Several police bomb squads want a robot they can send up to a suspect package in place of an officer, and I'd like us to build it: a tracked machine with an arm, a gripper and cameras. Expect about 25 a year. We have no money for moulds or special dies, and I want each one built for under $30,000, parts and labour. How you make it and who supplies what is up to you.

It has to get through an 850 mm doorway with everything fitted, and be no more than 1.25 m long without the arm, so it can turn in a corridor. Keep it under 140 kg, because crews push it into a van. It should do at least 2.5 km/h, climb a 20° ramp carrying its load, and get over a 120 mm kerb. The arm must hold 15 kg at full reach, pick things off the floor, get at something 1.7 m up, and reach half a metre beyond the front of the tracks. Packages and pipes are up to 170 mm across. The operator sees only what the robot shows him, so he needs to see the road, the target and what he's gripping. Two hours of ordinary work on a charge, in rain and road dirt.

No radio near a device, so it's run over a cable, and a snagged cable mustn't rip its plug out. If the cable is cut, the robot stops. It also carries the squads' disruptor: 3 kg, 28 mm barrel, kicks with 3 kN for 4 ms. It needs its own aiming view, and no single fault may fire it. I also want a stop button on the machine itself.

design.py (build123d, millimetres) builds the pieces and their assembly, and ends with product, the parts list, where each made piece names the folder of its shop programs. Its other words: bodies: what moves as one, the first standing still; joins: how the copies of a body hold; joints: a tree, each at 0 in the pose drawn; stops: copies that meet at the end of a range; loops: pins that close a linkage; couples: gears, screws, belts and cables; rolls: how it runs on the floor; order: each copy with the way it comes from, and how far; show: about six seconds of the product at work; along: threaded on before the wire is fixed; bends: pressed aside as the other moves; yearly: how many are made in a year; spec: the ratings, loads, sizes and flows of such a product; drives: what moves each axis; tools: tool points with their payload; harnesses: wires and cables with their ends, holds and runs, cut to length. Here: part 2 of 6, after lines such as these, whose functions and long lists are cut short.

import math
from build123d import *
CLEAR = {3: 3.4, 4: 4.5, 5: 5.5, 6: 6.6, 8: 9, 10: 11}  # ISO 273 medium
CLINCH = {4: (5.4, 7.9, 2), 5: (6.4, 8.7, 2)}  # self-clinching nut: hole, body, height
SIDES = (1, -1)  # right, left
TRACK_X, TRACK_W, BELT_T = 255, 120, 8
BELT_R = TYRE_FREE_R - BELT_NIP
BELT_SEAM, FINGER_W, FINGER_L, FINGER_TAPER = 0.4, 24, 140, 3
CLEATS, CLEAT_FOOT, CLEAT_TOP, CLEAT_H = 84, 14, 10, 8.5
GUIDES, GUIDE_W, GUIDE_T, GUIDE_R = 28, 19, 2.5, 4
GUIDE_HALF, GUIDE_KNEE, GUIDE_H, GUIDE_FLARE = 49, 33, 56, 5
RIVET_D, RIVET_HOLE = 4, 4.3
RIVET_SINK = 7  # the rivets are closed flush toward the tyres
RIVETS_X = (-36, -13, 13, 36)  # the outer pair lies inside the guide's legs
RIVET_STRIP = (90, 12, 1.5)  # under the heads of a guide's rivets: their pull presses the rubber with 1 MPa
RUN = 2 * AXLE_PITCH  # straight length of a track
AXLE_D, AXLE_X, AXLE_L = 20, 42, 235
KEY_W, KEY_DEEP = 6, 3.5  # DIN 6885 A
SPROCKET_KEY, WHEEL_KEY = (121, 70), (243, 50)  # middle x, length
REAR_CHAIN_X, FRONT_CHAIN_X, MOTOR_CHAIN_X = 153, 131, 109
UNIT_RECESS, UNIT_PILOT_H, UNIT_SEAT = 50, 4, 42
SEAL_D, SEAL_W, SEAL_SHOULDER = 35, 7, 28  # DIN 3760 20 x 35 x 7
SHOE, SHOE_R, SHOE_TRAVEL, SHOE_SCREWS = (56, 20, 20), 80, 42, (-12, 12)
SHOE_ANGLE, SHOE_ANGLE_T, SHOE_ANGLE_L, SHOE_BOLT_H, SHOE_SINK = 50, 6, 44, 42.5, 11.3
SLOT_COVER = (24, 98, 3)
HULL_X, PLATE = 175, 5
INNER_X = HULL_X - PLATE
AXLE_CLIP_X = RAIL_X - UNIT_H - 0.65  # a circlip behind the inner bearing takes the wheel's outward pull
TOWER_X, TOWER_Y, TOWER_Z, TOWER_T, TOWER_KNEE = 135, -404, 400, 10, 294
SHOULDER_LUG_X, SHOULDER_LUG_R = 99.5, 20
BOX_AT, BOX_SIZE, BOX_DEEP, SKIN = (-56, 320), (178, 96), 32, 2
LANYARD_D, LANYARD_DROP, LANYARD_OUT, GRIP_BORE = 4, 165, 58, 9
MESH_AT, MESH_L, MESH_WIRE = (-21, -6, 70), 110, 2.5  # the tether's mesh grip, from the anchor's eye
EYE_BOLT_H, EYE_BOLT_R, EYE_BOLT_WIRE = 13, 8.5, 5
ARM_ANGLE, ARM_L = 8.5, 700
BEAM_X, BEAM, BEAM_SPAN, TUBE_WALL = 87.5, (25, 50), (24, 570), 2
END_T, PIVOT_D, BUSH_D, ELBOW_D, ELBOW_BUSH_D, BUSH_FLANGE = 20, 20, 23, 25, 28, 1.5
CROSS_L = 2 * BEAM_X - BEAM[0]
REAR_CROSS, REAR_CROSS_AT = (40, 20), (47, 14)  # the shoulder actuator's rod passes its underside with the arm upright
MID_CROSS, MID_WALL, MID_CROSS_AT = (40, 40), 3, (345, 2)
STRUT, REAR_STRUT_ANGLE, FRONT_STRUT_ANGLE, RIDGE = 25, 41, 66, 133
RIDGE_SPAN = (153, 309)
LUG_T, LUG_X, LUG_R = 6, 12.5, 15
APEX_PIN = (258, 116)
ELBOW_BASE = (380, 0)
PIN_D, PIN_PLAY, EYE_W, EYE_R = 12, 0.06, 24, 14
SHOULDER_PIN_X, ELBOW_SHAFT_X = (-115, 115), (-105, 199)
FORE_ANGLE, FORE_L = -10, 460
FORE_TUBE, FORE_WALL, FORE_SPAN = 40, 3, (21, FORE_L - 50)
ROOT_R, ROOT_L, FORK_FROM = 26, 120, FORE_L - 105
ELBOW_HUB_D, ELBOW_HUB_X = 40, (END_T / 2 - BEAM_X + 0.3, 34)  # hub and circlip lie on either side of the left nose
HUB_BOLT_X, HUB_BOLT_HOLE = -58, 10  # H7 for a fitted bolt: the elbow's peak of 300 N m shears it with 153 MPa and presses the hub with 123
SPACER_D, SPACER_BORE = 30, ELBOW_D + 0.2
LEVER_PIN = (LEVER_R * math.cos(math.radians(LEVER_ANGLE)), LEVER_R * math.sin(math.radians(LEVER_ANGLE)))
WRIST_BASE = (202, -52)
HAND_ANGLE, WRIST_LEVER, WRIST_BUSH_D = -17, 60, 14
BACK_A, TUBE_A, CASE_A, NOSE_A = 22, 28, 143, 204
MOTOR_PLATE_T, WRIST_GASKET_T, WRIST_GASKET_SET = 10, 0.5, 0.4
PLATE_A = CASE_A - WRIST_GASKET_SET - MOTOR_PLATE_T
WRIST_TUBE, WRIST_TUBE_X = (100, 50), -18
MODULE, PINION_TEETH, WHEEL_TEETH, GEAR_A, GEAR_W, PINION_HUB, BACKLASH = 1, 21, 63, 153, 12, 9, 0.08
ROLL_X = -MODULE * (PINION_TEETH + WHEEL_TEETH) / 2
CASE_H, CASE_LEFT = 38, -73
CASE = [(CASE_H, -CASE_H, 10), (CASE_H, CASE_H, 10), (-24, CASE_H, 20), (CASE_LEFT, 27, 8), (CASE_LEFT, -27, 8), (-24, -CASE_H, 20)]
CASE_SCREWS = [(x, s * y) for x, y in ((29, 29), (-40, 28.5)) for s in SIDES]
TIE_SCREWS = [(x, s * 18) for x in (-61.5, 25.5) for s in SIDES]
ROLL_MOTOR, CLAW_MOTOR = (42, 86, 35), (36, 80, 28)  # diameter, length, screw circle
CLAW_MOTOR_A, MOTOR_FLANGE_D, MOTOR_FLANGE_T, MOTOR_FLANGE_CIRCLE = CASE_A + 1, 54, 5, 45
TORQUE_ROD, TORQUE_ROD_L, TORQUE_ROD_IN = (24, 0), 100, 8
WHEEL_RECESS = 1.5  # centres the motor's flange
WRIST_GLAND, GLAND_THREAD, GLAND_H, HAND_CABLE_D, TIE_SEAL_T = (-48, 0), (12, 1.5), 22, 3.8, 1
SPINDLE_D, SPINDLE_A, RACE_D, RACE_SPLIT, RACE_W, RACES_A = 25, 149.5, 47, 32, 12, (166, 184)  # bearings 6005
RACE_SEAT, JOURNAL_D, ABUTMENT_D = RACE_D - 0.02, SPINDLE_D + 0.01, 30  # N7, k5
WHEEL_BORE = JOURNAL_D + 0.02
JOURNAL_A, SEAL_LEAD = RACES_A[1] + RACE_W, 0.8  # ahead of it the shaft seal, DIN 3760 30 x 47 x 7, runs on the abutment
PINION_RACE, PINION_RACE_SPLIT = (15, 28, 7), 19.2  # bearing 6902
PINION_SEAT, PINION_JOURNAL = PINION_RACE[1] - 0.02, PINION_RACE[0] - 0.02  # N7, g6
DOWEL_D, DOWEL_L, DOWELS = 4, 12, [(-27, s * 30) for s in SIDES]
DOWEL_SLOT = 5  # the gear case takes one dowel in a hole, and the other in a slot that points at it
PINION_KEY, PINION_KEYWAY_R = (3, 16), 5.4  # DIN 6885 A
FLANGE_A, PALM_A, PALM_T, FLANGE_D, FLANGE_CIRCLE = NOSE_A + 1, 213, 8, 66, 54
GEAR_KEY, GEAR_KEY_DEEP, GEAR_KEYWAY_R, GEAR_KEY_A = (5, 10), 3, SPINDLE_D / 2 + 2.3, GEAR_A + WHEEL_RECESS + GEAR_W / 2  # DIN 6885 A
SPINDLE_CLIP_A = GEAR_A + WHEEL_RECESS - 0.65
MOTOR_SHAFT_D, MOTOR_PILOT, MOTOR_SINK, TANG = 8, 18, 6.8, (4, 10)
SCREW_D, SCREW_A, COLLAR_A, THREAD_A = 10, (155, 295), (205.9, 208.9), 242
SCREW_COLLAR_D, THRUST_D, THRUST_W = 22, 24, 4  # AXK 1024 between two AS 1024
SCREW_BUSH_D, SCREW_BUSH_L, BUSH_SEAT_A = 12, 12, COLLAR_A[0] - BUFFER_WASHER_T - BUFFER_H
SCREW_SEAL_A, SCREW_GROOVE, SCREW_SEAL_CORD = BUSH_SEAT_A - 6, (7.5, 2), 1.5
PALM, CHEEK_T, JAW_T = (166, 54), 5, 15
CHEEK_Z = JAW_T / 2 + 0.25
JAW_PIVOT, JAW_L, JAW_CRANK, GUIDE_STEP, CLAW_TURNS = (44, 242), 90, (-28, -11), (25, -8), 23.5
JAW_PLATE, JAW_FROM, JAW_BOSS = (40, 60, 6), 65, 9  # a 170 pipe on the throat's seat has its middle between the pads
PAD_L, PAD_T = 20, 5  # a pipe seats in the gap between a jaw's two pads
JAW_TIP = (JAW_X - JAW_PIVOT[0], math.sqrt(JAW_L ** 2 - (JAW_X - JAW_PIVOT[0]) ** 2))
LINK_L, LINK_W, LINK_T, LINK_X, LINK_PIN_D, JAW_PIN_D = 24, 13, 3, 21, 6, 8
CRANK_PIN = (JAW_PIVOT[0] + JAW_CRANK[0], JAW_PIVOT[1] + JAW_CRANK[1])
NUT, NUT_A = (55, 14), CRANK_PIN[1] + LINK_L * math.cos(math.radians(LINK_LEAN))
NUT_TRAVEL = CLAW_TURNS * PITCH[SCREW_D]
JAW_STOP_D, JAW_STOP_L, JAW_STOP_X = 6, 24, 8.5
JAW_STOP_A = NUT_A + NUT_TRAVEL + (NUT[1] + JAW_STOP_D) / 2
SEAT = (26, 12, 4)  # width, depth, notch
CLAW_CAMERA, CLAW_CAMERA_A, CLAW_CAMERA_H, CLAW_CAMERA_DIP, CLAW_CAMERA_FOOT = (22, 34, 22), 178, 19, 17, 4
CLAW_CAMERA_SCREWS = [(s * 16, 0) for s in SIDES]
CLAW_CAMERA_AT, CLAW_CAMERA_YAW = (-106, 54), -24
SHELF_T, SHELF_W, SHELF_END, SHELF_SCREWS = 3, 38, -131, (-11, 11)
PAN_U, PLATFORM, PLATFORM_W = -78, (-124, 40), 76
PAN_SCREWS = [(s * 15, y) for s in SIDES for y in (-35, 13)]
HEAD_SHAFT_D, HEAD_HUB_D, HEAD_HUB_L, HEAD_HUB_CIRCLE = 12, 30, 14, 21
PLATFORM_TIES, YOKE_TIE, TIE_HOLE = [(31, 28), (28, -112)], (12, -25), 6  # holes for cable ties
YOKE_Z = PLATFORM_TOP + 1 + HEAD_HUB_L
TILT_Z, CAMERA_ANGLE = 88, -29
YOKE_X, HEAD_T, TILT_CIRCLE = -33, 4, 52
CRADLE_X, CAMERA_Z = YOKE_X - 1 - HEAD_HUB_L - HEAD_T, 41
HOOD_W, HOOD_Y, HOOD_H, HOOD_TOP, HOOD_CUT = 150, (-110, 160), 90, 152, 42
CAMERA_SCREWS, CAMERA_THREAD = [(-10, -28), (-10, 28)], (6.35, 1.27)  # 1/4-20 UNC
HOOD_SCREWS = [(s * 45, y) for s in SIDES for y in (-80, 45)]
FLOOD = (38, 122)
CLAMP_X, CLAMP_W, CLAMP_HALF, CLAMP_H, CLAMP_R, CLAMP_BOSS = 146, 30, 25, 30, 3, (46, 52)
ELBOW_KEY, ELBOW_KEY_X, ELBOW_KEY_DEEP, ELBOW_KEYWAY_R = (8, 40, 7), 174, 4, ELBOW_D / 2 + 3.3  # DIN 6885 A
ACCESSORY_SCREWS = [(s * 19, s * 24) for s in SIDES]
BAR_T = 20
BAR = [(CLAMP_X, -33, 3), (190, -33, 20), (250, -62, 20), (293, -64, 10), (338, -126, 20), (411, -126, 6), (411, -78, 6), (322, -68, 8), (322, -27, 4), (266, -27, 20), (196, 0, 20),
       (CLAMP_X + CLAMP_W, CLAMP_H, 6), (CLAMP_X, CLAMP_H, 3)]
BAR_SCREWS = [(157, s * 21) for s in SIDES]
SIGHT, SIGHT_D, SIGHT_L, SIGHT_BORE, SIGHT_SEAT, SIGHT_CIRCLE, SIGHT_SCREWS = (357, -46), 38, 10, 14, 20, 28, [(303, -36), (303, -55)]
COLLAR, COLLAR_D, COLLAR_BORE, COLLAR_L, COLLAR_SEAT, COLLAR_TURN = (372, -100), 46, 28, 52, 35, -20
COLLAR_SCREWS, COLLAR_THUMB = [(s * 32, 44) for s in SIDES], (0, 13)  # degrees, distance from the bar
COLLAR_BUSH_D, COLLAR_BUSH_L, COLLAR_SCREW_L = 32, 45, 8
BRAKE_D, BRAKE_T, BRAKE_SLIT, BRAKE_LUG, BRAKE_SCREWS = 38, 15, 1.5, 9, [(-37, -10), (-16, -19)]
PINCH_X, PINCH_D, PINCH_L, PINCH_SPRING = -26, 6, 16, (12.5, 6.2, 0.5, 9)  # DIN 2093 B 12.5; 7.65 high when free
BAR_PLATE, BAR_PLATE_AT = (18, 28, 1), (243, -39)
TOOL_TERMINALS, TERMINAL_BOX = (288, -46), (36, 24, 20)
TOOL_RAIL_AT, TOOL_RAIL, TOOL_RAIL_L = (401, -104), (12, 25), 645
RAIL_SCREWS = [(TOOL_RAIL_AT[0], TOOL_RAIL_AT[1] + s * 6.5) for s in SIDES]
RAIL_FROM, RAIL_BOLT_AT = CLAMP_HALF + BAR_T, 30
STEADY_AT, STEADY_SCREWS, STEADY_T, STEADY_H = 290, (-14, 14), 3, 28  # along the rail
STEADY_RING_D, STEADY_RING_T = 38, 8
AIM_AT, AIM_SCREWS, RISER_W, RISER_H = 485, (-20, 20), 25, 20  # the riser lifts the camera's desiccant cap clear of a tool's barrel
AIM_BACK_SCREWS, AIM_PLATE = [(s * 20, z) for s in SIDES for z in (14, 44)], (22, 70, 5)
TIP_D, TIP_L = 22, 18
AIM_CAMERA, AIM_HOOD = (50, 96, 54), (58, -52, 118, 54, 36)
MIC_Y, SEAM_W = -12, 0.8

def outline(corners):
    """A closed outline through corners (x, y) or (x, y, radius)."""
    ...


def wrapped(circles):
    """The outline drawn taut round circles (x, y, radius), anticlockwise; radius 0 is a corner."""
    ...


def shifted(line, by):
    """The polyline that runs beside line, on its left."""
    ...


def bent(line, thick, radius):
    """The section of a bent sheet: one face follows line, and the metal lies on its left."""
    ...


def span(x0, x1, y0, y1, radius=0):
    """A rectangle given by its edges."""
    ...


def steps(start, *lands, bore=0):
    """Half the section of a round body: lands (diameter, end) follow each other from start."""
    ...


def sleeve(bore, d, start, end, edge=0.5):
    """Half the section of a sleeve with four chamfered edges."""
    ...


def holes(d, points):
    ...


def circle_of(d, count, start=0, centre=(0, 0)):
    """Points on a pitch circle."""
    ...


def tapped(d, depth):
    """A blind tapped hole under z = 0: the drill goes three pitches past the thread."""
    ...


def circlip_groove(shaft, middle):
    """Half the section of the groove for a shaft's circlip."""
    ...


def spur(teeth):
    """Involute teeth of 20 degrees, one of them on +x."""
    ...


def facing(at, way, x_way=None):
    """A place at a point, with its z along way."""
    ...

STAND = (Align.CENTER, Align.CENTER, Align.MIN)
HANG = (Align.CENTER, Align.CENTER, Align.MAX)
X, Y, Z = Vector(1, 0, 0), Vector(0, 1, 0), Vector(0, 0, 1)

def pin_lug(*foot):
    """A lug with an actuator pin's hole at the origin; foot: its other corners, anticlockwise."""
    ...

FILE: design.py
def make_tether_grip():  # what the lanyard doesn't take of a pull goes into the mast's socket, and the plug's end stays slack; the mesh is drawn as a tube
    x, top, foot = MESH_AT[0], MESH_AT[2] + 10, EYE_BOLT_R - (EYE_BOLT_WIRE + MESH_WIRE) / 2 - 0.05
    with BuildPart() as grip:
        with BuildLine(Plane.XZ) as eye:
            FilletPolyline([(-7, foot), (9, foot), (x + 3.5, top), (x - 3.5, top)], radius=2.5, close=True)
        with BuildSketch(Plane((0, 0, foot), z_dir=X)):
            Circle(MESH_WIRE / 2)
        sweep(path=eye.line)
        with Locations(MESH_AT):
            add(make_ring(GRIP_BORE, GRIP_BORE + 2, MESH_L))
    return grip.part


# Running gear

def make_axle():
    with BuildPart() as axle:
        Cylinder((AXLE_D - 0.02) / 2, AXLE_L, align=STAND)  # h6 once plated
        chamfer(axle.edges().filter_by(GeomType.CIRCLE), 1)
        with BuildSketch(Plane.YZ.offset(AXLE_D / 2)):
            for x, length in (SPROCKET_KEY, WHEEL_KEY):
                with Locations((0, x - AXLE_X)):
                    SlotOverall(length, KEY_W, rotation=90)
        extrude(amount=-KEY_DEEP, mode=Mode.SUBTRACT)
        with BuildSketch(Plane.XZ):
            add(circlip_groove(AXLE_D, AXLE_CLIP_X - AXLE_X))
        revolve(axis=Axis.Z, mode=Mode.SUBTRACT)
        with Locations((0, 0, AXLE_L)):
            add(tapped(8, 20), mode=Mode.SUBTRACT)
    return axle.part


def pilot_ring(depth, *floor):
    """It is pressed into a wall under z = 0, and centres a flange unit by its recess; floor: the bore's lower corners."""
    bore, seat, pilot = SEAL_D / 2, (UNIT_SEAT + 0.06) / 2, (UNIT_RECESS - 0.06) / 2
    with BuildPart() as ring:
        with BuildSketch(Plane.XZ):
            add(outline([(seat - 0.4, -depth), (seat, 1 - depth), (seat, 0), (pilot, 0), (pilot, UNIT_PILOT_H - 1), (pilot - 1, UNIT_PILOT_H), (bore + 0.5, UNIT_PILOT_H), (bore, UNIT_PILOT_H - 1.5), *floor]))
        revolve(axis=Axis.Z)
    return ring.part


def make_seal_carrier():
    return pilot_ring(SEAL_W + 2, (SEAL_D / 2, -SEAL_W), (SEAL_SHOULDER / 2, -SEAL_W), (SEAL_SHOULDER / 2, -SEAL_W - 2))


def make_centring_ring():
    return pilot_ring(PLATE, (SEAL_D / 2, -PLATE))


def make_chain_shoe():  # the chain's side plates glide over its crown
    length, height, width = SHOE
    with BuildPart() as shoe:
        with BuildSketch() as profile:
            add(span(-length / 2, length / 2, 0, height + 1))
            add(holes(2 * SHOE_R, [(0, height - SHOE_R)]), mode=Mode.INTERSECT)
            fillet(profile.vertices().group_by(Axis.Y)[-1], 3)
        extrude(amount=width)
        with Locations(*[facing((x, 0, width / 2), -Y) for x in SHOE_SCREWS]):
            add(tapped(5, 12), mode=Mode.SUBTRACT)
    return shoe.part


SHOE_HOLES = [(INNER_X - x, 0, z) for x in (REAR_CHAIN_X, FRONT_CHAIN_X) for z in SHOE_SCREWS]


def make_shoe_bracket():  # slides up the side plate; it has a pair of holes under either chain
    with BuildPart() as bracket:
        with BuildSketch():
            add([span(0, SHOE_ANGLE, 0, SHOE_ANGLE_T), span(0, SHOE_ANGLE_T, 0, SHOE_ANGLE)])
        extrude(amount=SHOE_ANGLE_L / 2, both=True)
        with Locations(facing((0, SHOE_BOLT_H, 0), X)):
            Hole(8 / 2)
        with Locations(*[facing(at, -Y) for at in SHOE_HOLES]):
            CounterSinkHole(CLEAR[5] / 2, SHOE_SINK / 2, counter_sink_angle=90)
    return bracket.part


def make_slot_cover():  # shuts the tensioner's slot wherever its bolt stands
    with BuildPart() as cover:
        with BuildSketch():
            RectangleRounded(*SLOT_COVER[:2], 6)
            Circle(CLEAR[8] / 2, mode=Mode.SUBTRACT)
        extrude(amount=SLOT_COVER[2])
    return cover.part


def on_track(cleats):
    """The place on a belt's outer face, so many cleat pitches from the middle of its top run; z points outward."""
    r = BELT_R + BELT_T
    half = RUN + math.pi * r
    lap, s = divmod(cleats * 2 * half / CLEATS + RUN / 2, half)
    along = Pos(0, min(s, RUN) - RUN / 2, 0) * Rot(-math.degrees(max(s - RUN, 0) / r), 0, 0)
    return Rot(180 * lap, 0, 0) * along * Pos(0, 0, r)


CLEAT_PLACES = [on_track(k) for k in range(CLEATS)]
GUIDE_PLACES = [on_track((k + 0.5) * CLEATS / GUIDES) for k in range(GUIDES)]
# The belt's ends are vulcanised together in a finger splice, and two guides are riveted through the fingers of both
SPLICE = [(-TRACK_W / 2, -FINGER_L / 2), *[(k * FINGER_W + s * FINGER_TAPER, s * (-1) ** k * FINGER_L / 2) for k in range(-2, 3) for s in (-1, 1)], (TRACK_W / 2, FINGER_L / 2)]


def make_track_belt():
    with BuildPart() as belt:
        with BuildSketch(Plane.YZ):
            SlotCenterToCenter(RUN, 2 * (BELT_R + BELT_T))
            SlotCenterToCenter(RUN, 2 * BELT_R, mode=Mode.SUBTRACT)
        extrude(amount=TRACK_W / 2, both=True)
        with BuildSketch(Plane.XY.offset(BELT_R)):
            add(outline(shifted(SPLICE, -BELT_SEAM / 2) + shifted(SPLICE, BELT_SEAM / 2)[::-1]))
        extrude(amount=BELT_T, mode=Mode.SUBTRACT)
        with Locations(*[place * Pos(x, 0, 0) for place in GUIDE_PLACES for x in RIVETS_X]):
            Cylinder(RIVET_HOLE / 2, 3 * BELT_T, mode=Mode.SUBTRACT)
    return belt.part


CLEAT_SECTION = [(-CLEAT_FOOT / 2, 0), (CLEAT_FOOT / 2, 0), (CLEAT_TOP / 2, CLEAT_H), (-CLEAT_TOP / 2, CLEAT_H)]


def make_cleat():
    with BuildPart() as cleat:
        with BuildSketch():
            add(outline(CLEAT_SECTION))
        extrude(amount=TRACK_W / 2, both=True)
    return cleat.part


GUIDE_LEG = [(GUIDE_HALF, 0), (GUIDE_HALF, GUIDE_KNEE), (GUIDE_HALF + GUIDE_FLARE, GUIDE_H)]
GUIDE_LINE = [(-x, z) for x, z in GUIDE_LEG[::-1]] + GUIDE_LEG


def make_tyre_guide():
    """Hardened and tempered: a leg bears 550 N at its knee."""
    with BuildPart() as guide:
        with BuildSketch(Plane.XZ):
            add(bent(GUIDE_LINE, GUIDE_T, GUIDE_R))
        extrude(amount=GUIDE_W / 2, both=True)
        with Locations(*[(x, 0, GUIDE_T) for x in RIVETS_X]):
            CounterSinkHole(RIVET_HOLE / 2, RIVET_SINK / 2, GUIDE_T, counter_sink_angle=90)
    return guide.part


def make_rivet_strip():  # lies between two cleats
    with BuildPart() as strip:
        with BuildSketch():
            RectangleRounded(*RIVET_STRIP[:2], 4)
            add(holes(RIVET_HOLE, [(x, 0) for x in RIVETS_X]), mode=Mode.SUBTRACT)
        extrude(amount=RIVET_STRIP[2])
    return strip.part


# Upper arm

def box_tube(size, wall, start, end):
    with BuildPart() as tube:
        with BuildSketch(Plane.XY.offset(start)):
            RectangleRounded(*size, wall + 1)
            RectangleRounded(size[0] - 2 * wall, size[1] - 2 * wall, 1, mode=Mode.SUBTRACT)
        extrude(amount=end - start)
    return tube.part


def make_beam():
    return box_tube(BEAM, TUBE_WALL, *BEAM_SPAN)


def make_rear_cross_tube():
    return box_tube(REAR_CROSS, TUBE_WALL, -CROSS_L / 2, CROSS_L / 2)


def make_middle_cross_tube():
    return box_tube(MID_CROSS, MID_WALL, -CROSS_L / 2, CROSS_L / 2)


REAR_STRUT_FOOT = (REAR_CROSS_AT[0], REAR_CROSS_AT[1] + REAR_CROSS[1] / 2)
FRONT_STRUT_FOOT = (MID_CROSS_AT[0], MID_CROSS_AT[1] + MID_CROSS[1] / 2)


def strut_length(foot, angle):
    return (RIDGE - foot[1]) / math.sin(math.radians(angle))


def strut(foot, angle):
    """A tube that leans at angle from a cross tube up to the ridge, mitred at both ends."""
    length = strut_length(foot, angle)
    mitre = Z.rotate(Axis.Y, angle - 90)
    with BuildPart() as tube:
        add(box_tube((STRUT, STRUT), TUBE_WALL, -STRUT, length + STRUT))
        split(bisect_by=Plane((0, 0, 0), z_dir=mitre), keep=Keep.TOP)
        split(bisect_by=Plane((0, 0, length), z_dir=mitre), keep=Keep.BOTTOM)
    return tube.part


def make_rear_strut():
    return strut(REAR_STRUT_FOOT, REAR_STRUT_ANGLE)


def make_front_strut():
    return strut(FRONT_STRUT_FOOT, FRONT_STRUT_ANGLE)


def make_ridge_cap():
    with BuildPart() as cap:
        with BuildSketch():
            add(span(-LUG_X, LUG_X, *RIDGE_SPAN))
        extrude(amount=LUG_T)
    return cap.part


def make_ridge_cheek():
    top, low = RIDGE + LUG_T, APEX_PIN[1] - LUG_R
    with BuildPart() as cheek:
        with BuildSketch():
            add(outline([(RIDGE_SPAN[0] - 28, low + 8, 2), (APEX_PIN[0] - 35, low + 8, 20), (APEX_PIN[0] - 15, low, 20), (RIDGE_SPAN[1] + 11, low, 2), (RIDGE_SPAN[1], top, 4), (RIDGE_SPAN[0] + 4, top, 6)]))
            add(holes(PIN_D, [APEX_PIN]), mode=Mode.SUBTRACT)
        extrude(amount=LUG_T)
    return cheek.part


def beam_end(reach, radius, seat):
    """A solid end for a beam, with the bush's seat at the origin and the tube's end at reach."""
    half = math.copysign(BEAM[1] / 2, reach)
    with BuildPart() as end:
        with BuildSketch():
            add(wrapped([(reach, -half, 0), (reach, half, 0), (0, 0, radius)]))
            Circle(seat / 2, mode=Mode.SUBTRACT)
        extrude(amount=END_T)
    return end.part


def make_beam_heel():
    return beam_end(BEAM_SPAN[0], 22, BUSH_D)


def make_beam_nose():
    return beam_end(BEAM_SPAN[1] - ARM_L, 20, ELBOW_BUSH_D)


def make_elbow_lug():
    face = MID_CROSS_AT[0] + MID_CROSS[0] / 2 - ELBOW_BASE[0]
    return pin_lug((face, 18), (face, -14))


def make_strap_stud():
    with BuildPart() as stud:
        with BuildSketch(Plane.XZ):
            add(outline([(0, 0), (6, 0), (6, 12), (9, 12), (9, 18), (7, 20), (0, 20)]))
        revolve(axis=Axis.Z)
    return stud.part


def pivot_shaft(d, ends, grooves):
    with BuildPart() as shaft:
        with Locations((0, 0, ends[0])):
            Cylinder((d - 0.04) / 2, ends[1] - ends[0], align=STAND)  # f7
        chamfer(shaft.edges().filter_by(GeomType.CIRCLE), 1)
        with BuildSketch(Plane.XZ):
            for z in grooves:
                add(circlip_groove(d, z))
        revolve(axis=Axis.Z, mode=Mode.SUBTRACT)
    return shaft.part


BUSH_X = BEAM_X + END_T / 2
SHOULDER_CLIP_X = SHOULDER_LUG_X + TOWER_T + 0.8
ELBOW_CLIP_X = BUSH_X + BUSH_FLANGE + 0.8


def make_shoulder_pin():
    return pivot_shaft(PIVOT_D, SHOULDER_PIN_X, [s * SHOULDER_CLIP_X for s in SIDES])


def make_elbow_shaft():
    with BuildPart() as shaft:
        add(pivot_shaft(ELBOW_D, ELBOW_SHAFT_X, [-ELBOW_CLIP_X]))
        with BuildSketch(Plane.YZ.offset(ELBOW_D / 2)):
            with Locations((0, ELBOW_KEY_X)):
                SlotOverall(ELBOW_KEY[1], ELBOW_KEY[0], rotation=90)
        extrude(amount=-ELBOW_KEY_DEEP, mode=Mode.SUBTRACT)
        with Locations(facing((0, 0, HUB_BOLT_X), X.rotate(Axis.Z, FORE_ANGLE))):
            Hole(HUB_BOLT_HOLE / 2)
    return shaft.part


E_CLIP = {12: (9, 18.5, 1.1), 8: (6, 12, 0.7), 6: (4, 9, 0.7)}  # DIN 6799 by pin: groove, outside, thickness
ACTUATOR_GRIP = 2 * (LUG_X + LUG_T) + 0.4
WRIST_GRIP = FORE_TUBE + 2 * LUG_T + 0.4
JAW_GRIP = 2 * (CHEEK_Z + CHEEK_T) + 0.3
LINK_GRIP = JAW_T + 2 * LINK_T + 0.6


def headed_pin(d, grip):
    """Its head stands on z = 0, and its E-clip lies under z = -grip."""
    groove, _, clip = E_CLIP[d]
    r, head, end = (d - PIN_PLAY) / 2, d / 2 + 1.5, -grip - clip - 2.5
    with BuildPart() as pin:
        with BuildSketch(Plane.XZ):
            add(outline([(0, end), (r - 0.6, end), (r, end + 0.6), (r, 0), (head, 0), (head, 1.5), (head - 0.5, 2), (0, 2)]))
            add(span(groove / 2, d, -grip - clip - 0.1, -grip), mode=Mode.SUBTRACT)
        revolve(axis=Axis.Z)
    return pin.part


def make_actuator_pin():
    return headed_pin(PIN_D, ACTUATOR_GRIP)


def make_wrist_pin():
    return headed_pin(PIN_D, WRIST_GRIP)


def make_jaw_pin():
    return headed_pin(JAW_PIN_D, JAW_GRIP)


def make_link_pin():
    return headed_pin(LINK_PIN_D, LINK_GRIP)


# Forearm

def make_forearm_tube():
    return box_tube((FORE_TUBE, FORE_TUBE), FORE_WALL, *FORE_SPAN)


def make_root_plate():
    with BuildPart() as plate:
        with BuildSketch():
            add(wrapped([(0, 0, ROOT_R), (ROOT_L, 0, 12), (PLATFORM[1], ROOT_R, 0), (-ROOT_R, ROOT_R, 0)]))
            Circle(ELBOW_HUB_D / 2 + 0.1, mode=Mode.SUBTRACT)
        extrude(amount=LUG_T)
    return plate.part


def make_elbow_hub():
    with BuildPart() as hub:
        with BuildSketch(Plane.XZ):
            add(sleeve(ELBOW_D, ELBOW_HUB_D, *ELBOW_HUB_X))
        revolve(axis=Axis.Z)
        with Locations(facing((0, 0, HUB_BOLT_X), Y)):
            Hole(HUB_BOLT_HOLE / 2)
    return hub.part


def make_elbow_spacer():
    with BuildPart() as spacer:
        with BuildSketch(Plane.XZ):
            add(sleeve(SPACER_BORE, SPACER_D, BUSH_X + BUSH_FLANGE + 0.2, CLAMP_X))
        revolve(axis=Axis.Z)
    return spacer.part


def make_elbow_lever():
    top = -FORE_TUBE / 2 - LEVER_PIN[1]
    return pin_lug((70, top), (FORE_SPAN[0] + 5 - LEVER_PIN[0], top))


def make_wrist_lug():
    top = -FORE_TUBE / 2 - WRIST_BASE[1]
    return pin_lug((18, top), (-40, top))


def make_fork_plate():
    with BuildPart() as plate:
        with BuildSketch():
            add(wrapped([(0, 0, 19), (FORK_FROM - FORE_L, 0, 12)]))
            Circle(PIN_D / 2, mode=Mode.SUBTRACT)
        extrude(amount=LUG_T)
    return plate.part


def make_camera_platform():
    with BuildPart() as platform:
        with BuildSketch():
            add(span(-PLATFORM_W / 2, PLATFORM_W / 2, *PLATFORM, 8))
            add(holes(HEAD_SHAFT_D + 2, [(0, PAN_U)]), mode=Mode.SUBTRACT)
            add(holes(CLEAR[4], [(x, PAN_U + y) for x, y in PAN_SCREWS]), mode=Mode.SUBTRACT)
            add(holes(TIE_HOLE, PLATFORM_TIES), mode=Mode.SUBTRACT)
        extrude(amount=LUG_T)
    return platform.part


# Wrist and claw

def make_knuckle_plate():
    with BuildPart() as plate:
        with BuildSketch():
            add(wrapped([(0, 0, 17), (0, -WRIST_LEVER, EYE_R), (BACK_A, -20, 0), (BACK_A, 20, 0)]))
            Circle(WRIST_BUSH_D / 2, mode=Mode.SUBTRACT)
            add(holes(PIN_D, [(0, -WRIST_LEVER)]), mode=Mode.SUBTRACT)
        extrude(amount=LUG_T)
    return plate.part


def make_wrist_back_plate():
    with BuildPart() as plate:
        with BuildSketch():
            with Locations((WRIST_TUBE_X, 0)):
                RectangleRounded(WRIST_TUBE[0] + 4, WRIST_TUBE[1] + 4, 6)
            add(holes(CLEAR[5], TIE_SCREWS), mode=Mode.SUBTRACT)
            add(holes(GLAND_THREAD[0], [WRIST_GLAND]), mode=Mode.SUBTRACT)
        extrude(amount=TUBE_A - BACK_A)
    return plate.part


def make_wrist_tube():
    return box_tube(WRIST_TUBE, FORE_WALL, TUBE_A, PLATE_A - WRIST_GASKET_SET)


def make_tube_gasket():
    middle = (0, 0, CLAW_MOTOR[0] / 2 + 2)
    with BuildPart() as gasket:
        with BuildSketch():
            with Locations((WRIST_TUBE_X, 0)):
                RectangleRounded(WRIST_TUBE[0] + 1, WRIST_TUBE[1] + 1, FORE_WALL + 1.5)
            add(wrapped([middle, (ROLL_X, 0, ROLL_MOTOR[0] / 2 + 0.5), middle, (*TORQUE_ROD, 4.5)]), mode=Mode.SUBTRACT)
            add(holes(CLEAR[5], TIE_SCREWS), mode=Mode.SUBTRACT)
        extrude(amount=WRIST_GASKET_T)
    return gasket.part


MOTOR_SCREWS, CLAW_MOTOR_SCREWS, MOTOR_FLANGE_SCREWS = circle_of(ROLL_MOTOR[2], 4, 45, (ROLL_X, 0)), circle_of(CLAW_MOTOR[2], 4, 45), circle_of(MOTOR_FLANGE_CIRCLE, 4)


def make_motor_plate():
    with BuildPart() as plate:
        with BuildSketch():
            add(outline(CASE))
            Circle(CLAW_MOTOR[0] / 2 + 1, mode=Mode.SUBTRACT)
            add(holes(MOTOR_PILOT, [(ROLL_X, 0)]), mode=Mode.SUBTRACT)
            add(holes(5, CASE_SCREWS + TIE_SCREWS), mode=Mode.SUBTRACT)
            add(holes(DOWEL_D, DOWELS), mode=Mode.SUBTRACT)
            add(holes(4, [TORQUE_ROD]), mode=Mode.SUBTRACT)
        extrude(amount=MOTOR_PLATE_T)
        with Locations(*[(x, y, MOTOR_PLATE_T) for x, y in MOTOR_SCREWS]):
            CounterSinkHole(CLEAR[3] / 2, MOTOR_SINK / 2, counter_sink_angle=90)
    return plate.part


def make_motor_flange():
    with BuildPart() as flange:
        Cylinder((MOTOR_FLANGE_D - 0.04) / 2, GEAR_A + WHEEL_RECESS - CLAW_MOTOR_A, align=STAND)  # f7
        Hole(MOTOR_PILOT / 2)
        with Locations((0, 0, MOTOR_FLANGE_T)):
            Cylinder(CLAW_MOTOR[0] / 2 + 0.5, GEAR_W, align=STAND, mode=Mode.SUBTRACT)
            with Locations(*CLAW_MOTOR_SCREWS):
                CounterSinkHole(CLEAR[3] / 2, MOTOR_SINK / 2, counter_sink_angle=90)
        with Locations(*[facing((x, y, 0), -Z) for x, y in MOTOR_FLANGE_SCREWS]):
            CounterSinkHole(CLEAR[3] / 2, MOTOR_SINK / 2, counter_sink_angle=90)
    return flange.part


WHEEL_ROOM, PINION_ROOM, PINION_RELIEF, RACE_SHOULDER, DOWEL_DEEP = 68, 30, (22, 2), 42, 7


def make_gear_case():
    room = RACES_A[0] - CASE_A
    with BuildPart() as case:
        with BuildSketch():
            add(outline(CASE))
            add(holes(CLEAR[5], CASE_SCREWS), mode=Mode.SUBTRACT)
            Circle(RACE_SHOULDER / 2, mode=Mode.SUBTRACT)
        extrude(amount=NOSE_A - CASE_A)
        Cylinder(WHEEL_ROOM / 2, room, align=STAND, mode=Mode.SUBTRACT)
        with Locations((ROLL_X, 0)):
            add(round_body(0, (PINION_ROOM, room), (PINION_SEAT, room + PINION_RACE[2]), (PINION_RELIEF[0], room + PINION_RACE[2] + PINION_RELIEF[1])), mode=Mode.SUBTRACT)
        for a, depth in zip(RACES_A, (RACE_W, NOSE_A - RACES_A[1])):
            with Locations((0, 0, a - CASE_A)):
                Cylinder(RACE_SEAT / 2, depth, align=STAND, mode=Mode.SUBTRACT)
        chamfer(case.faces().sort_by(Axis.Z)[-1].inner_wires().sort_by(SortBy.LENGTH)[-1].edges(), SEAL_LEAD)
        with Locations(DOWELS[0]):  # the dowels bring the roll motor in line with the pinion's bearing
            Cylinder(DOWEL_D / 2, DOWEL_DEEP, align=STAND, mode=Mode.SUBTRACT)
            Cylinder((DOWEL_D - 0.2) / 2, DOWEL_DEEP + 2, align=STAND, mode=Mode.SUBTRACT)
        with BuildSketch():
            with Locations(DOWELS[1]):
                SlotOverall(DOWEL_SLOT, DOWEL_D, rotation=90)
        extrude(amount=DOWEL_DEEP, mode=Mode.SUBTRACT)
        with Locations(*[facing((CASE_LEFT, y, CLAW_CAMERA_A - CASE_A), -X) for y in SHELF_SCREWS]):
            add(tapped(4, 8), mode=Mode.SUBTRACT)
    return case.part


def make_case_gasket():
    with BuildPart() as gasket:
        with BuildSketch():
            add(outline(CASE))
            add(wrapped([(0, 0, WHEEL_ROOM / 2), (ROLL_X, 0, PINION_ROOM / 2)]), mode=Mode.SUBTRACT)
            add(holes(CLEAR[5], CASE_SCREWS), mode=Mode.SUBTRACT)
            add(holes(CLEAR[DOWEL_D], DOWELS), mode=Mode.SUBTRACT)
        extrude(amount=WRIST_GASKET_T)
    return gasket.part


def make_bearing_spacer():  # backs the front inner ring while the spindle is pressed in; its rib keeps it on the axis until then
    length = RACES_A[1] - RACES_A[0] - RACE_W
    return round_body(0, (ABUTMENT_D + 1, 1), (RACE_SHOULDER - 0.6, length - 1), (ABUTMENT_D + 1, length), bore=SPINDLE_D + 0.2)


CLAW_SEAT = Pos(CLAW_CAMERA_AT[0], 0, CLAW_CAMERA_AT[1]) * Rot(0, 0, CLAW_CAMERA_YAW)


def make_claw_camera_bracket():
    top = CLAW_CAMERA_AT[1]
    with BuildPart() as bracket:
        with BuildSketch(Plane.XZ):
            add(bent([(CASE_LEFT, SHELF_SCREWS[0] - 8), (CASE_LEFT, top), (SHELF_END, top)], SHELF_T, SHELF_T))
        extrude(amount=SHELF_W / 2, both=True)
        with Locations(*[facing((CASE_LEFT, 0, z), X) for z in SHELF_SCREWS]):
            Hole(CLEAR[4] / 2, SHELF_T)
        with Locations(*[CLAW_SEAT * Pos(x, y, 0) for x, y in CLAW_CAMERA_SCREWS]):
            Hole(CLINCH[4][0] / 2, SHELF_T)
    return bracket.part


def make_roll_spindle():
    r, land, rim = JOURNAL_D / 2, ABUTMENT_D / 2, FLANGE_D / 2
    with BuildPart() as spindle:
        with BuildSketch(Plane.XZ):
            add(outline([(0, SPINDLE_A), (r - 0.5, SPINDLE_A), (r, SPINDLE_A + 0.5), (r, JOURNAL_A), (land - SEAL_LEAD, JOURNAL_A), (land, JOURNAL_A + 2 * SEAL_LEAD), (land, FLANGE_A),
                         (rim - 0.5, FLANGE_A), (rim, FLANGE_A + 0.5), (rim, PALM_A - 0.5), (rim - 0.5, PALM_A), (0, PALM_A)]))
            add(steps(SPINDLE_A, (SCREW_BUSH_D, BUSH_SEAT_A), (SCREW_COLLAR_D + 0.5, COLLAR_A[1] - 1), (THRUST_D + 1, PALM_A)), mode=Mode.SUBTRACT)
            add(circlip_groove(SPINDLE_D, SPINDLE_CLIP_A), mode=Mode.SUBTRACT)
        revolve(axis=Axis.Z)
        with BuildSketch(Plane.YZ.offset(r)):
            with Locations((0, GEAR_KEY_A)):
                SlotOverall(GEAR_KEY[1], GEAR_KEY[0], rotation=90)
        extrude(amount=-GEAR_KEY_DEEP, mode=Mode.SUBTRACT)
        with BuildSketch(Plane.XY.offset(FLANGE_A)):
            add(holes(6, circle_of(FLANGE_CIRCLE, 4, 45)))
        extrude(amount=PALM_A - FLANGE_A, mode=Mode.SUBTRACT)
    return spindle.part

def make_roll_wheel():
    with BuildPart() as wheel:
        with BuildSketch():
            add(spur(WHEEL_TEETH))
        extrude(amount=GEAR_W)
        Cylinder(ABUTMENT_D / 2, GEAR_W + 1, align=STAND)  # touches the inner ring only
        Cylinder(MOTOR_FLANGE_D / 2, WHEEL_RECESS, align=STAND, mode=Mode.SUBTRACT)
        with BuildSketch():
            Circle(WHEEL_BORE / 2)
            add(span(0, GEAR_KEYWAY_R, -GEAR_KEY[0] / 2, GEAR_KEY[0] / 2))
            add(holes(3, MOTOR_FLANGE_SCREWS))
        extrude(amount=GEAR_W + 1, mode=Mode.SUBTRACT)
    return wheel.part


def make_roll_pinion():  # its journal runs in a bearing of the gear case, which takes three quarters of the tooth load off the motor's shaft
    journal = RACES_A[0] + PINION_RACE[2] - GEAR_A - GEAR_W
    with BuildPart() as pinion:
        with BuildSketch():
            add(spur(PINION_TEETH))
        extrude(amount=GEAR_W)
        Cylinder(9, GEAR_W + PINION_HUB, align=STAND)
        Cylinder(PINION_JOURNAL / 2, journal, align=HANG)
        chamfer(pinion.edges().group_by(Axis.Z)[0], 0.5)
        with BuildSketch():
            Circle(MOTOR_SHAFT_D / 2)
            add(span(0, PINION_KEYWAY_R, -PINION_KEY[0] / 2, PINION_KEY[0] / 2))
        extrude(amount=GEAR_W + PINION_HUB, both=True, mode=Mode.SUBTRACT)
        with Locations(facing((0, 0, GEAR_W + PINION_HUB / 2), -X)):
            Cylinder(4 / 2, 9, align=STAND, mode=Mode.SUBTRACT)
    return pinion.part


def make_claw_screw():
    r, journal = SCREW_D / 2, (SCREW_D - 0.04) / 2
    with BuildPart() as screw:
        with BuildSketch(Plane.XZ):
            add(outline([(0, SCREW_A[0]), (journal - 0.5, SCREW_A[0]), (journal, SCREW_A[0] + 0.5), (journal, COLLAR_A[0]), (SCREW_COLLAR_D / 2, COLLAR_A[0]), (SCREW_COLLAR_D / 2, COLLAR_A[1]), (journal, COLLAR_A[1]),
                         (journal, THREAD_A - 1), (r, THREAD_A), (r, SCREW_A[1] - 1), (r - 1, SCREW_A[1]), (0, SCREW_A[1])]))
            add(span(SCREW_GROOVE[0] / 2, r, SCREW_SEAL_A - SCREW_GROOVE[1] / 2, SCREW_SEAL_A + SCREW_GROOVE[1] / 2), mode=Mode.SUBTRACT)
        revolve(axis=Axis.Z)
        with Locations((0, 0, SCREW_A[0])):
            Box(2 * SCREW_D, *TANG, align=STAND, mode=Mode.SUBTRACT)  # takes the tang of the motor's shaft
    return screw.part


def make_claw_nut():
    with BuildPart() as nut:
        with BuildSketch():
            RectangleRounded(*NUT, 6)
            add(holes(LINK_PIN_D, [(s * LINK_X, 0) for s in SIDES]), mode=Mode.SUBTRACT)
        extrude(amount=JAW_T)
        with Locations(facing((0, 0, JAW_T / 2), Y)):
            Hole(SCREW_D / 2)
    return nut.part


def make_palm():
    with BuildPart() as palm:
        with BuildSketch():
            x, y = PALM[0] / 2, PALM[1] / 2
            add(outline([(x, -17, 4), (x, 17, 4), (26, y, 10), (-26, y, 10), (-x, 17, 4), (-x, -17, 4), (-26, -y, 10), (26, -y, 10)]))
            Circle(SCREW_BUSH_D / 2, mode=Mode.SUBTRACT)
            add(holes(CLEAR[6], circle_of(FLANGE_CIRCLE, 4, 45)), mode=Mode.SUBTRACT)
        extrude(amount=PALM_T)
    return palm.part


GUIDE_PIVOT = (JAW_PIVOT[0] + GUIDE_STEP[0], JAW_PIVOT[1] + GUIDE_STEP[1])


def make_palm_cheek():
    foot, nut_end, room = PALM_A + PALM_T, NUT_A + NUT_TRAVEL, LINK_W / 2 + 1.5
    edge = [(GUIDE_PIVOT[0] + 11, foot, 0), (*GUIDE_PIVOT, 11), (LINK_X + 5, JAW_STOP_A - 5, 12)]
    window = wrapped([(CRANK_PIN[0] - 2, foot, room), (LINK_X + 5, foot, room), (LINK_X + 5, nut_end - LINK_L, room), (LINK_X, nut_end, room), (CRANK_PIN[0] - 2, NUT_A, room)])
    with BuildPart() as cheek:
        with BuildSketch():
            add(wrapped(edge + [(-x, *rest) for x, *rest in edge[::-1]]))
            add([window, window.mirror(Plane.YZ)], mode=Mode.SUBTRACT)  # the links run in them
            add(holes(JAW_PIN_D, [(s * x, a) for s in SIDES for x, a in (JAW_PIVOT, GUIDE_PIVOT)]), mode=Mode.SUBTRACT)
            add(holes(JAW_STOP_D, [(s * JAW_STOP_X, JAW_STOP_A) for s in SIDES]), mode=Mode.SUBTRACT)
        extrude(amount=CHEEK_T)
    return cheek.part


def make_throat_seat():  # keeps what is gripped off the screw
    x, depth, notch = SEAT[0] / 2, *SEAT[1:]
    with BuildPart() as seat:
        with BuildSketch():
            add(outline([(-x, 0), (x, 0), (x, depth, 1), (0, depth - notch, 3), (-x, depth, 1)]))
        extrude(amount=JAW_T + 1)
    return seat.part


def make_jaw_lever():
    with BuildPart() as lever:
        with BuildSketch():
            add(wrapped([(0, 0, 11), (*JAW_CRANK, 7.5)]))
            add(wrapped([(0, 0, 11), (*JAW_TIP, JAW_BOSS - 1)]))
            add(holes(JAW_PIN_D, [(0, 0), JAW_TIP]), mode=Mode.SUBTRACT)
            add(holes(LINK_PIN_D, [JAW_CRANK]), mode=Mode.SUBTRACT)
        extrude(amount=JAW_T)
    return lever.part


def make_jaw_guide():
    with BuildPart() as guide:
        with BuildSketch():
            add(wrapped([(0, 0, JAW_BOSS - 1), (*JAW_TIP, JAW_BOSS - 1)]))
            add(holes(JAW_PIN_D, [(0, 0), JAW_TIP]), mode=Mode.SUBTRACT)
        extrude(amount=JAW_T)
    return guide.part


def make_jaw_cheek():
    toe = JAW_FROM + JAW_PLATE[1] - 6
    with BuildPart() as cheek:
        with BuildSketch():
            add(wrapped([(0, 0, JAW_BOSS), (*GUIDE_STEP, JAW_BOSS), (5 - JAW_BOSS, toe, 0), (-JAW_BOSS, toe, 0)]))
            add(holes(JAW_PIN_D, [(0, 0), GUIDE_STEP]), mode=Mode.SUBTRACT)
        extrude(amount=CHEEK_T)
    return cheek.part


def make_jaw():
    with BuildPart() as jaw:
        with BuildSketch():
            RectangleRounded(*JAW_PLATE[:2], 2)
        extrude(amount=JAW_PLATE[2])
    return jaw.part


def make_jaw_pad():
    with BuildPart() as pad:
        with BuildSketch():
            RectangleRounded(JAW_PLATE[0], PAD_L, 2)
        extrude(amount=PAD_T)
    return pad.part


def make_jaw_link():
    with BuildPart() as link:
        with BuildSketch():
            SlotCenterToCenter(LINK_L, LINK_W, rotation=90)
            add(holes(LINK_PIN_D, [(0, s * LINK_L / 2) for s in SIDES]), mode=Mode.SUBTRACT)
        extrude(amount=LINK_T)
    return link.part


# Camera head

HUB_SCREWS = circle_of(HEAD_HUB_CIRCLE, 3, 180)


def make_head_hub():
    with BuildPart() as hub:
        with BuildSketch(Plane.XZ):
            add(sleeve(HEAD_SHAFT_D, HEAD_HUB_D, 0, HEAD_HUB_L))
        revolve(axis=Axis.Z)
        with Locations(*HUB_SCREWS):
            Hole(4 / 2)
        with Locations(facing((0, 0, HEAD_HUB_L / 2), X)):
            Cylinder(6 / 2, HEAD_HUB_D / 2, align=STAND, mode=Mode.SUBTRACT)
    return hub.part


TILT_SCREWS = circle_of(TILT_CIRCLE, 3, 90)


def make_pan_yoke():
    rise = TILT_Z - YOKE_Z
    with BuildPart() as yoke:
        with BuildSketch(Plane.XZ):
            add(bent([(YOKE_X, rise + 33), (YOKE_X, 0), (22, 0)], HEAD_T, HEAD_T))
        extrude(amount=33, both=True)
        with BuildSketch(Plane.YZ.offset(YOKE_X)):
            add(span(-34, 34, rise, rise + 34))
            add(holes(66, [(0, rise)]), mode=Mode.SUBTRACT)
            add(holes(HEAD_SHAFT_D + 2, [(0, rise)]))
            add(holes(CLEAR[4], [(y, rise + z) for y, z in TILT_SCREWS]))
        extrude(amount=HEAD_T, mode=Mode.SUBTRACT)
        with Locations(*[(x, y, HEAD_T) for x, y in HUB_SCREWS]):
            Hole(CLEAR[4] / 2, HEAD_T)
        with Locations(YOKE_TIE):
            Hole(TIE_HOLE / 2)
    return yoke.part


def make_camera_cradle():
    with BuildPart() as cradle:
        with BuildSketch(Plane.XZ):
            add(bent([(45, CAMERA_Z), (CRADLE_X, CAMERA_Z), (CRADLE_X, -20)], HEAD_T, HEAD_T))
        extrude(amount=40, both=True)
        with BuildSketch(Plane.YZ.offset(CRADLE_X)):
            for s in SIDES:
                add(outline([(s * 40, 20), (s * 40, -20), (s * 16, -20)][::-s]))
            add(holes(CLEAR[4], [(y, -x) for x, y in HUB_SCREWS]))
        extrude(amount=HEAD_T, mode=Mode.SUBTRACT)
        with Locations(*[(x, y, CAMERA_Z) for x, y in CAMERA_SCREWS]):
            Hole(CLEAR[6] / 2, HEAD_T)
    return cradle.part


def hood(width, back, front, height, cut, thick):
    """A sunshade folded down from its top at z = 0: two sides with cut corners, and a back."""
    x, bend = width / 2, 2 * thick + 1
    with BuildPart(mode=Mode.PRIVATE) as shade:
        with BuildSketch(Plane.XZ.offset(-front)):
            add(bent([(x, -height), (x, 0), (-x, 0), (-x, -height)], thick, thick))
        extrude(amount=front - back - bend)
        with BuildSketch(Plane.YZ):
            add(bent([(0, 0), (back, 0), (back, -height)], thick, thick))
        extrude(amount=x - bend, both=True)
        with Locations(*[(s * (x - thick / 2), back + thick + 0.3 + bend, -bend) for s in SIDES]):
            Box(thick, 2 * bend, height - bend, align=HANG)
        with Locations((0, back + thick / 2, -bend)):
            Box(width - 2 * thick - 0.6, thick, height - bend, align=HANG)
        with BuildSketch(Plane.YZ):
            add(outline([(front - cut, -height), (front, -height), (front, cut - height)]))
        extrude(amount=x, both=True, mode=Mode.SUBTRACT)
    return shade.part


def make_camera_hood():
    with BuildPart() as shade:
        add(hood(HOOD_W, *HOOD_Y, HOOD_H, HOOD_CUT, SKIN))
        with BuildSketch():
            add(holes(CLEAR[4], HOOD_SCREWS))
            add(holes(CLEAR[10], [FLOOD]))
        extrude(amount=-SKIN, mode=Mode.SUBTRACT)
    return shade.part


AIM_HOOD_T, AIM_LEAD_Z = 1.5, 18
AIM_VENT_D, AIM_VENTS = 2.5, [(-16, 32), (-7, 32)]


def make_aiming_hood():
    with BuildPart() as shade:
        add(hood(*AIM_HOOD, AIM_HOOD_T))
        with Locations(*[(0, y) for y in AIM_SCREWS]):
            Hole(CLEAR[4] / 2, AIM_HOOD_T)
        with Locations(facing((0, AIM_HOOD[1], AIM_LEAD_Z - AIM_CAMERA[2] - AIM_HOOD_T), -Y)):
            Hole(6, AIM_HOOD_T)
        with Locations(*[facing((x, AIM_HOOD[1], z - AIM_CAMERA[2] - AIM_HOOD_T), -Y) for x, z in AIM_BACK_SCREWS]):
            Hole(CLEAR[3] / 2, AIM_HOOD_T)
        with Locations(*[facing((x, AIM_HOOD[1], z - AIM_CAMERA[2] - AIM_HOOD_T), -Y) for x, z in AIM_VENTS]):
            Hole(AIM_VENT_D / 2, AIM_HOOD_T)
    return shade.part


def make_hood_plate():
    with BuildPart() as plate:
        with BuildSketch():
            RectangleRounded(*AIM_PLATE[:2], 3)
            add(holes(CLEAR[4], [(0, y) for y in AIM_SCREWS]), mode=Mode.SUBTRACT)
        extrude(amount=AIM_PLATE[2])
    return plate.part


# Outrigger

def make_outrigger_clamp():
    """Its keyway lies toward +x, the rear; +y is down."""
    with BuildPart() as clamp:
        with BuildSketch():
            RectangleRounded(2 * CLAMP_HALF, 2 * CLAMP_H, CLAMP_R)
        extrude(amount=CLAMP_W)
        Cylinder(CLAMP_BOSS[0] / 2, CLAMP_BOSS[1], align=STAND)
        with BuildSketch():
            Circle(ELBOW_D / 2)
            add(span(0, ELBOW_KEYWAY_R, -ELBOW_KEY[0] / 2, ELBOW_KEY[0] / 2))
        extrude(amount=CLAMP_BOSS[1], mode=Mode.SUBTRACT)
        with Locations(facing((ELBOW_KEYWAY_R, 0, CLAMP_W / 2), X)):
            Cylinder(6 / 2, CLAMP_HALF, align=STAND, mode=Mode.SUBTRACT)
        with Locations(*[facing((-CLAMP_HALF, z, x - CLAMP_X), -X) for x, z in BAR_SCREWS]):
            add(tapped(10, 23), mode=Mode.SUBTRACT)
        with Locations(facing((-MIC_Y, CLAMP_H, CLAMP_W / 2), Y)):
            add(tapped(6, 11), mode=Mode.SUBTRACT)
        with Locations(*[(x, y, CLAMP_W) for x, y in ACCESSORY_SCREWS]):
            add(tapped(5, 10), mode=Mode.SUBTRACT)
    return clamp.part


def make_outrigger_bar():
    with BuildPart() as bar:
        with BuildSketch():
            add(outline(BAR))
            add(holes(CLEAR[10], BAR_SCREWS), mode=Mode.SUBTRACT)
            add(holes(CLEAR[6], RAIL_SCREWS), mode=Mode.SUBTRACT)
            add(holes(COLLAR_SEAT, [COLLAR]), mode=Mode.SUBTRACT)
        extrude(amount=BAR_T)
        with Locations(*[(x, z, BAR_T) for x, z in SIGHT_SCREWS]):
            add(tapped(5, 10), mode=Mode.SUBTRACT)
        with Locations(facing((*TOOL_TERMINALS, 0), -Z)):
            add(tapped(6, 11), mode=Mode.SUBTRACT)
        with Locations(*[facing((COLLAR[0] + x, COLLAR[1] + z, 0), -Z) for x, z in BRAKE_SCREWS]):
            add(tapped(5, 11), mode=Mode.SUBTRACT)
    return bar.part


def make_bar_plate():
    with BuildPart() as plate:
        with BuildSketch():
            RectangleRounded(*BAR_PLATE[:2], 1.5)
        extrude(amount=BAR_PLATE[2])
    return plate.part


def make_sight_bracket():
    with BuildPart() as bracket:
        with BuildSketch():
            add(span(268, 332, SIGHT[1] - 18, SIGHT[1] + 19, 2))
            add(span(330, SIGHT[0], SIGHT[1] - 13, SIGHT[1] + 13))
            add(span(240, 272, SIGHT[1] - 18, SIGHT[1] - 12))  # ledge
            add(holes(SIGHT_D - 1, [SIGHT]))
            add(holes(3, circle_of(SIGHT_CIRCLE, 2, 0, SIGHT)), mode=Mode.SUBTRACT)
            add(holes(SIGHT_SEAT, [SIGHT]), mode=Mode.SUBTRACT)
            add(holes(CLEAR[5], SIGHT_SCREWS), mode=Mode.SUBTRACT)
        extrude(amount=LUG_T)
    return bracket.part


def spigot_ring(bore, d, length, seat, depth):
    """A ring that stands on z = 0, with a spigot below it that has 0.06 of play in its seat for retaining compound."""
    a, b, c = bore / 2, d / 2, (seat - 0.06) / 2
    with BuildPart() as ring:
        with BuildSketch(Plane.XZ):
            add(outline([(a, -depth), (c - 0.4, -depth), (c, 1 - depth), (c, 0), (b, 0), (b, length - 1), (b - 1, length), (a + 1, length), (a, length - 1)]))
        revolve(axis=Axis.Z)
    return ring.part


def make_sight_ring():
    with BuildPart() as ring:
        add(spigot_ring(SIGHT_BORE, SIGHT_D, SIGHT_L, SIGHT_SEAT, LUG_T))
        with Locations(*circle_of(SIGHT_CIRCLE, 2)):
            Hole(CLEAR[3] / 2)
    return ring.part


def on_collar(degrees, z):
    return Rot(0, 0, degrees) * facing((0, (COLLAR_BUSH_D - 0.04) / 2 + COLLAR_SCREW_L, z), Y)


def make_tool_collar():
    """A tool's barrel slides in a bush that suits it; the screws hold the bush."""
    with BuildPart() as collar:
        add(spigot_ring(COLLAR_BORE + 1, COLLAR_D, COLLAR_L, COLLAR_SEAT, BAR_T - 0.5))
        with Locations((0, 0, COLLAR_L)):
            CounterSinkHole(COLLAR_BUSH_D / 2, COLLAR_BUSH_D / 2 + 1, COLLAR_BUSH_L + 1, counter_sink_angle=90)
        with Locations(*[on_collar(*place) for place in (*COLLAR_SCREWS, COLLAR_THUMB)]):
            Cylinder(5 / 2, COLLAR_D / 2, align=HANG, mode=Mode.SUBTRACT)
    return collar.part


def brake_outline():
    top, end, foot = BRAKE_SLIT / 2 + BRAKE_LUG, PINCH_X - 7, -4
    with BuildSketch(mode=Mode.PRIVATE) as sketch:
        add(wrapped([(0, 0, BRAKE_D / 2), *[(x, y, 6) for x, y in BRAKE_SCREWS]]))
        add(span(2 * PINCH_X, 0, foot, BRAKE_D), mode=Mode.SUBTRACT)
        Circle(BRAKE_D / 2)
        add(span(end, 0, -BRAKE_LUG, top, 0.5))
        fillet([sketch.vertices().sort_by_distance((x, y, 0))[0] for x, y in ((end, foot), (-BRAKE_D / 2, top))], 3.2)
    return sketch.sketch


def make_recoil_brake():  # a slit ring on the bar's front face, pinched onto the barrel by its springs
    with BuildPart() as brake:
        with BuildSketch():
            add(brake_outline())
            Circle(COLLAR_BORE / 2, mode=Mode.SUBTRACT)
            add(span(2 * PINCH_X, 0, -BRAKE_SLIT / 2, BRAKE_SLIT / 2), mode=Mode.SUBTRACT)
            add(holes(CLEAR[5], BRAKE_SCREWS), mode=Mode.SUBTRACT)
        extrude(amount=BRAKE_T)
        with Locations(facing((PINCH_X, 0, BRAKE_T / 2), Y)):
            add(round_body(-BRAKE_D, (5, 0), (CLEAR[PINCH_D], BRAKE_D)), mode=Mode.SUBTRACT)
    return brake.part


def make_tool_rail():
    with BuildPart() as rail:
        with BuildSketch():
            Rectangle(*TOOL_RAIL)
        extrude(amount=TOOL_RAIL_L)
        with Locations(*[facing((0, z - TOOL_RAIL_AT[1], 0), -Z) for x, z in RAIL_SCREWS]):
            add(tapped(6, 14), mode=Mode.SUBTRACT)
        with Locations((0, 0, TOOL_RAIL_L), facing((0, -TOOL_RAIL[1] / 2, RAIL_BOLT_AT), -Y)):
            add(tapped(6, 14), mode=Mode.SUBTRACT)
        with Locations(*[facing((0, 0, AIM_AT + y), Y) for y in AIM_SCREWS]):
            Hole(CLEAR[5] / 2)
        with Locations(*[facing((0, 0, STEADY_AT + y), X) for y in STEADY_SCREWS]):
            Hole(5 / 2)
    return rail.part


def make_tool_steady():
    ring_x = COLLAR[0] - TOOL_RAIL_AT[0] - TOOL_RAIL[0] / 2
    with BuildPart() as steady:
        with BuildSketch(Plane.XZ):
            add(bent([(STEADY_T, -12), (STEADY_T, STEADY_H), (ring_x - 8, STEADY_H)], STEADY_T, STEADY_T + 1))
        extrude(amount=24, both=True)
        with Locations(*[facing((STEADY_T, y, 0), X) for y in STEADY_SCREWS], (ring_x, 0, STEADY_H)):
            Hole(CLEAR[5] / 2, STEADY_T)
    return steady.part


def make_steady_ring():  # hangs under the steady's lip, in line with the collar
    top = TOOL_RAIL_AT[1] + STEADY_H - STEADY_T - COLLAR[1]
    with BuildPart() as ring:
        with BuildSketch():
            add(wrapped([(0, 0, STEADY_RING_D / 2), (8, top, 0), (-8, top, 0)]))
            Circle(COLLAR_BORE / 2 + 0.2, mode=Mode.SUBTRACT)
        extrude(amount=STEADY_RING_T)
        with Locations(facing((0, top, STEADY_RING_T / 2), Y)):
            Cylinder(5 / 2, top, align=HANG, mode=Mode.SUBTRACT)
    return ring.part


def make_camera_riser():
    with BuildPart() as riser:
        with BuildSketch():
            Rectangle(RISER_W, RISER_H)
        extrude(amount=35, both=True)
        with Locations(*[facing((0, 0, y), Y) for y in AIM_SCREWS]):
            Hole(CLEAR[5] / 2)
    return riser.part


def make_rail_tip():
    with BuildPart() as tip:
        with BuildSketch(Plane.XZ):
            add(span(CLEAR[6] / 2, TIP_D / 2, 0, TIP_L))
        revolve(axis=Axis.Z)
        chamfer(tip.edges().filter_by(GeomType.CIRCLE).group_by(SortBy.RADIUS)[-1], 0.8)
    return tip.part


# Standard parts

def shank(d, length):
    return [(0, -length), (d / 2 - 0.1 * d, -length), (d / 2, 0.1 * d - length)]


def socket_screw(d, length, head, top, key):
    with BuildPart() as screw:
        with BuildSketch(Plane.XZ):
            add(outline(shank(d, length) + head + [(0, top)]))
        revolve(axis=Axis.Z)
        with BuildSketch(Plane.XY.offset(top)):
            RegularPolygon(key / 2, 6, major_radius=False)
        extrude(amount=-0.4 * d, mode=Mode.SUBTRACT)
    return screw.part


def make_cap_screw(d, length):  # ISO 4762
    head, key = {5: (8.5, 4), 6: (10, 5), 8: (13, 6), 10: (16, 8)}[d]
    return socket_screw(d, length, [(d / 2, 0), (head / 2, 0), (head / 2, d - 0.5), (head / 2 - 0.5, d)], d, key)


def make_button_screw(d, length):  # ISO 7380
    head, key = {3: (5.7, 2), 4: (7.6, 2.5), 5: (9.5, 3), 6: (10.5, 4), 6.35: (11.1, 4)}[d]
    return socket_screw(d, length, [(d / 2, 0), (head / 2, 0), (head / 2 - 0.15 * d, 0.55 * d, 0.45 * d)], 0.55 * d, key)


def make_countersunk_screw(d, length):  # ISO 10642
    return socket_screw(d, length, [(d / 2, -0.62 * d), (1.12 * d, 0)], 0, (d + 1) / 2)


SHOULDER_SCREW = {6: (5, 9.5, 10, 4.5), 10: (8, 13, 16, 7)}  # ISO 7379 by shoulder: thread, its length, head, its height
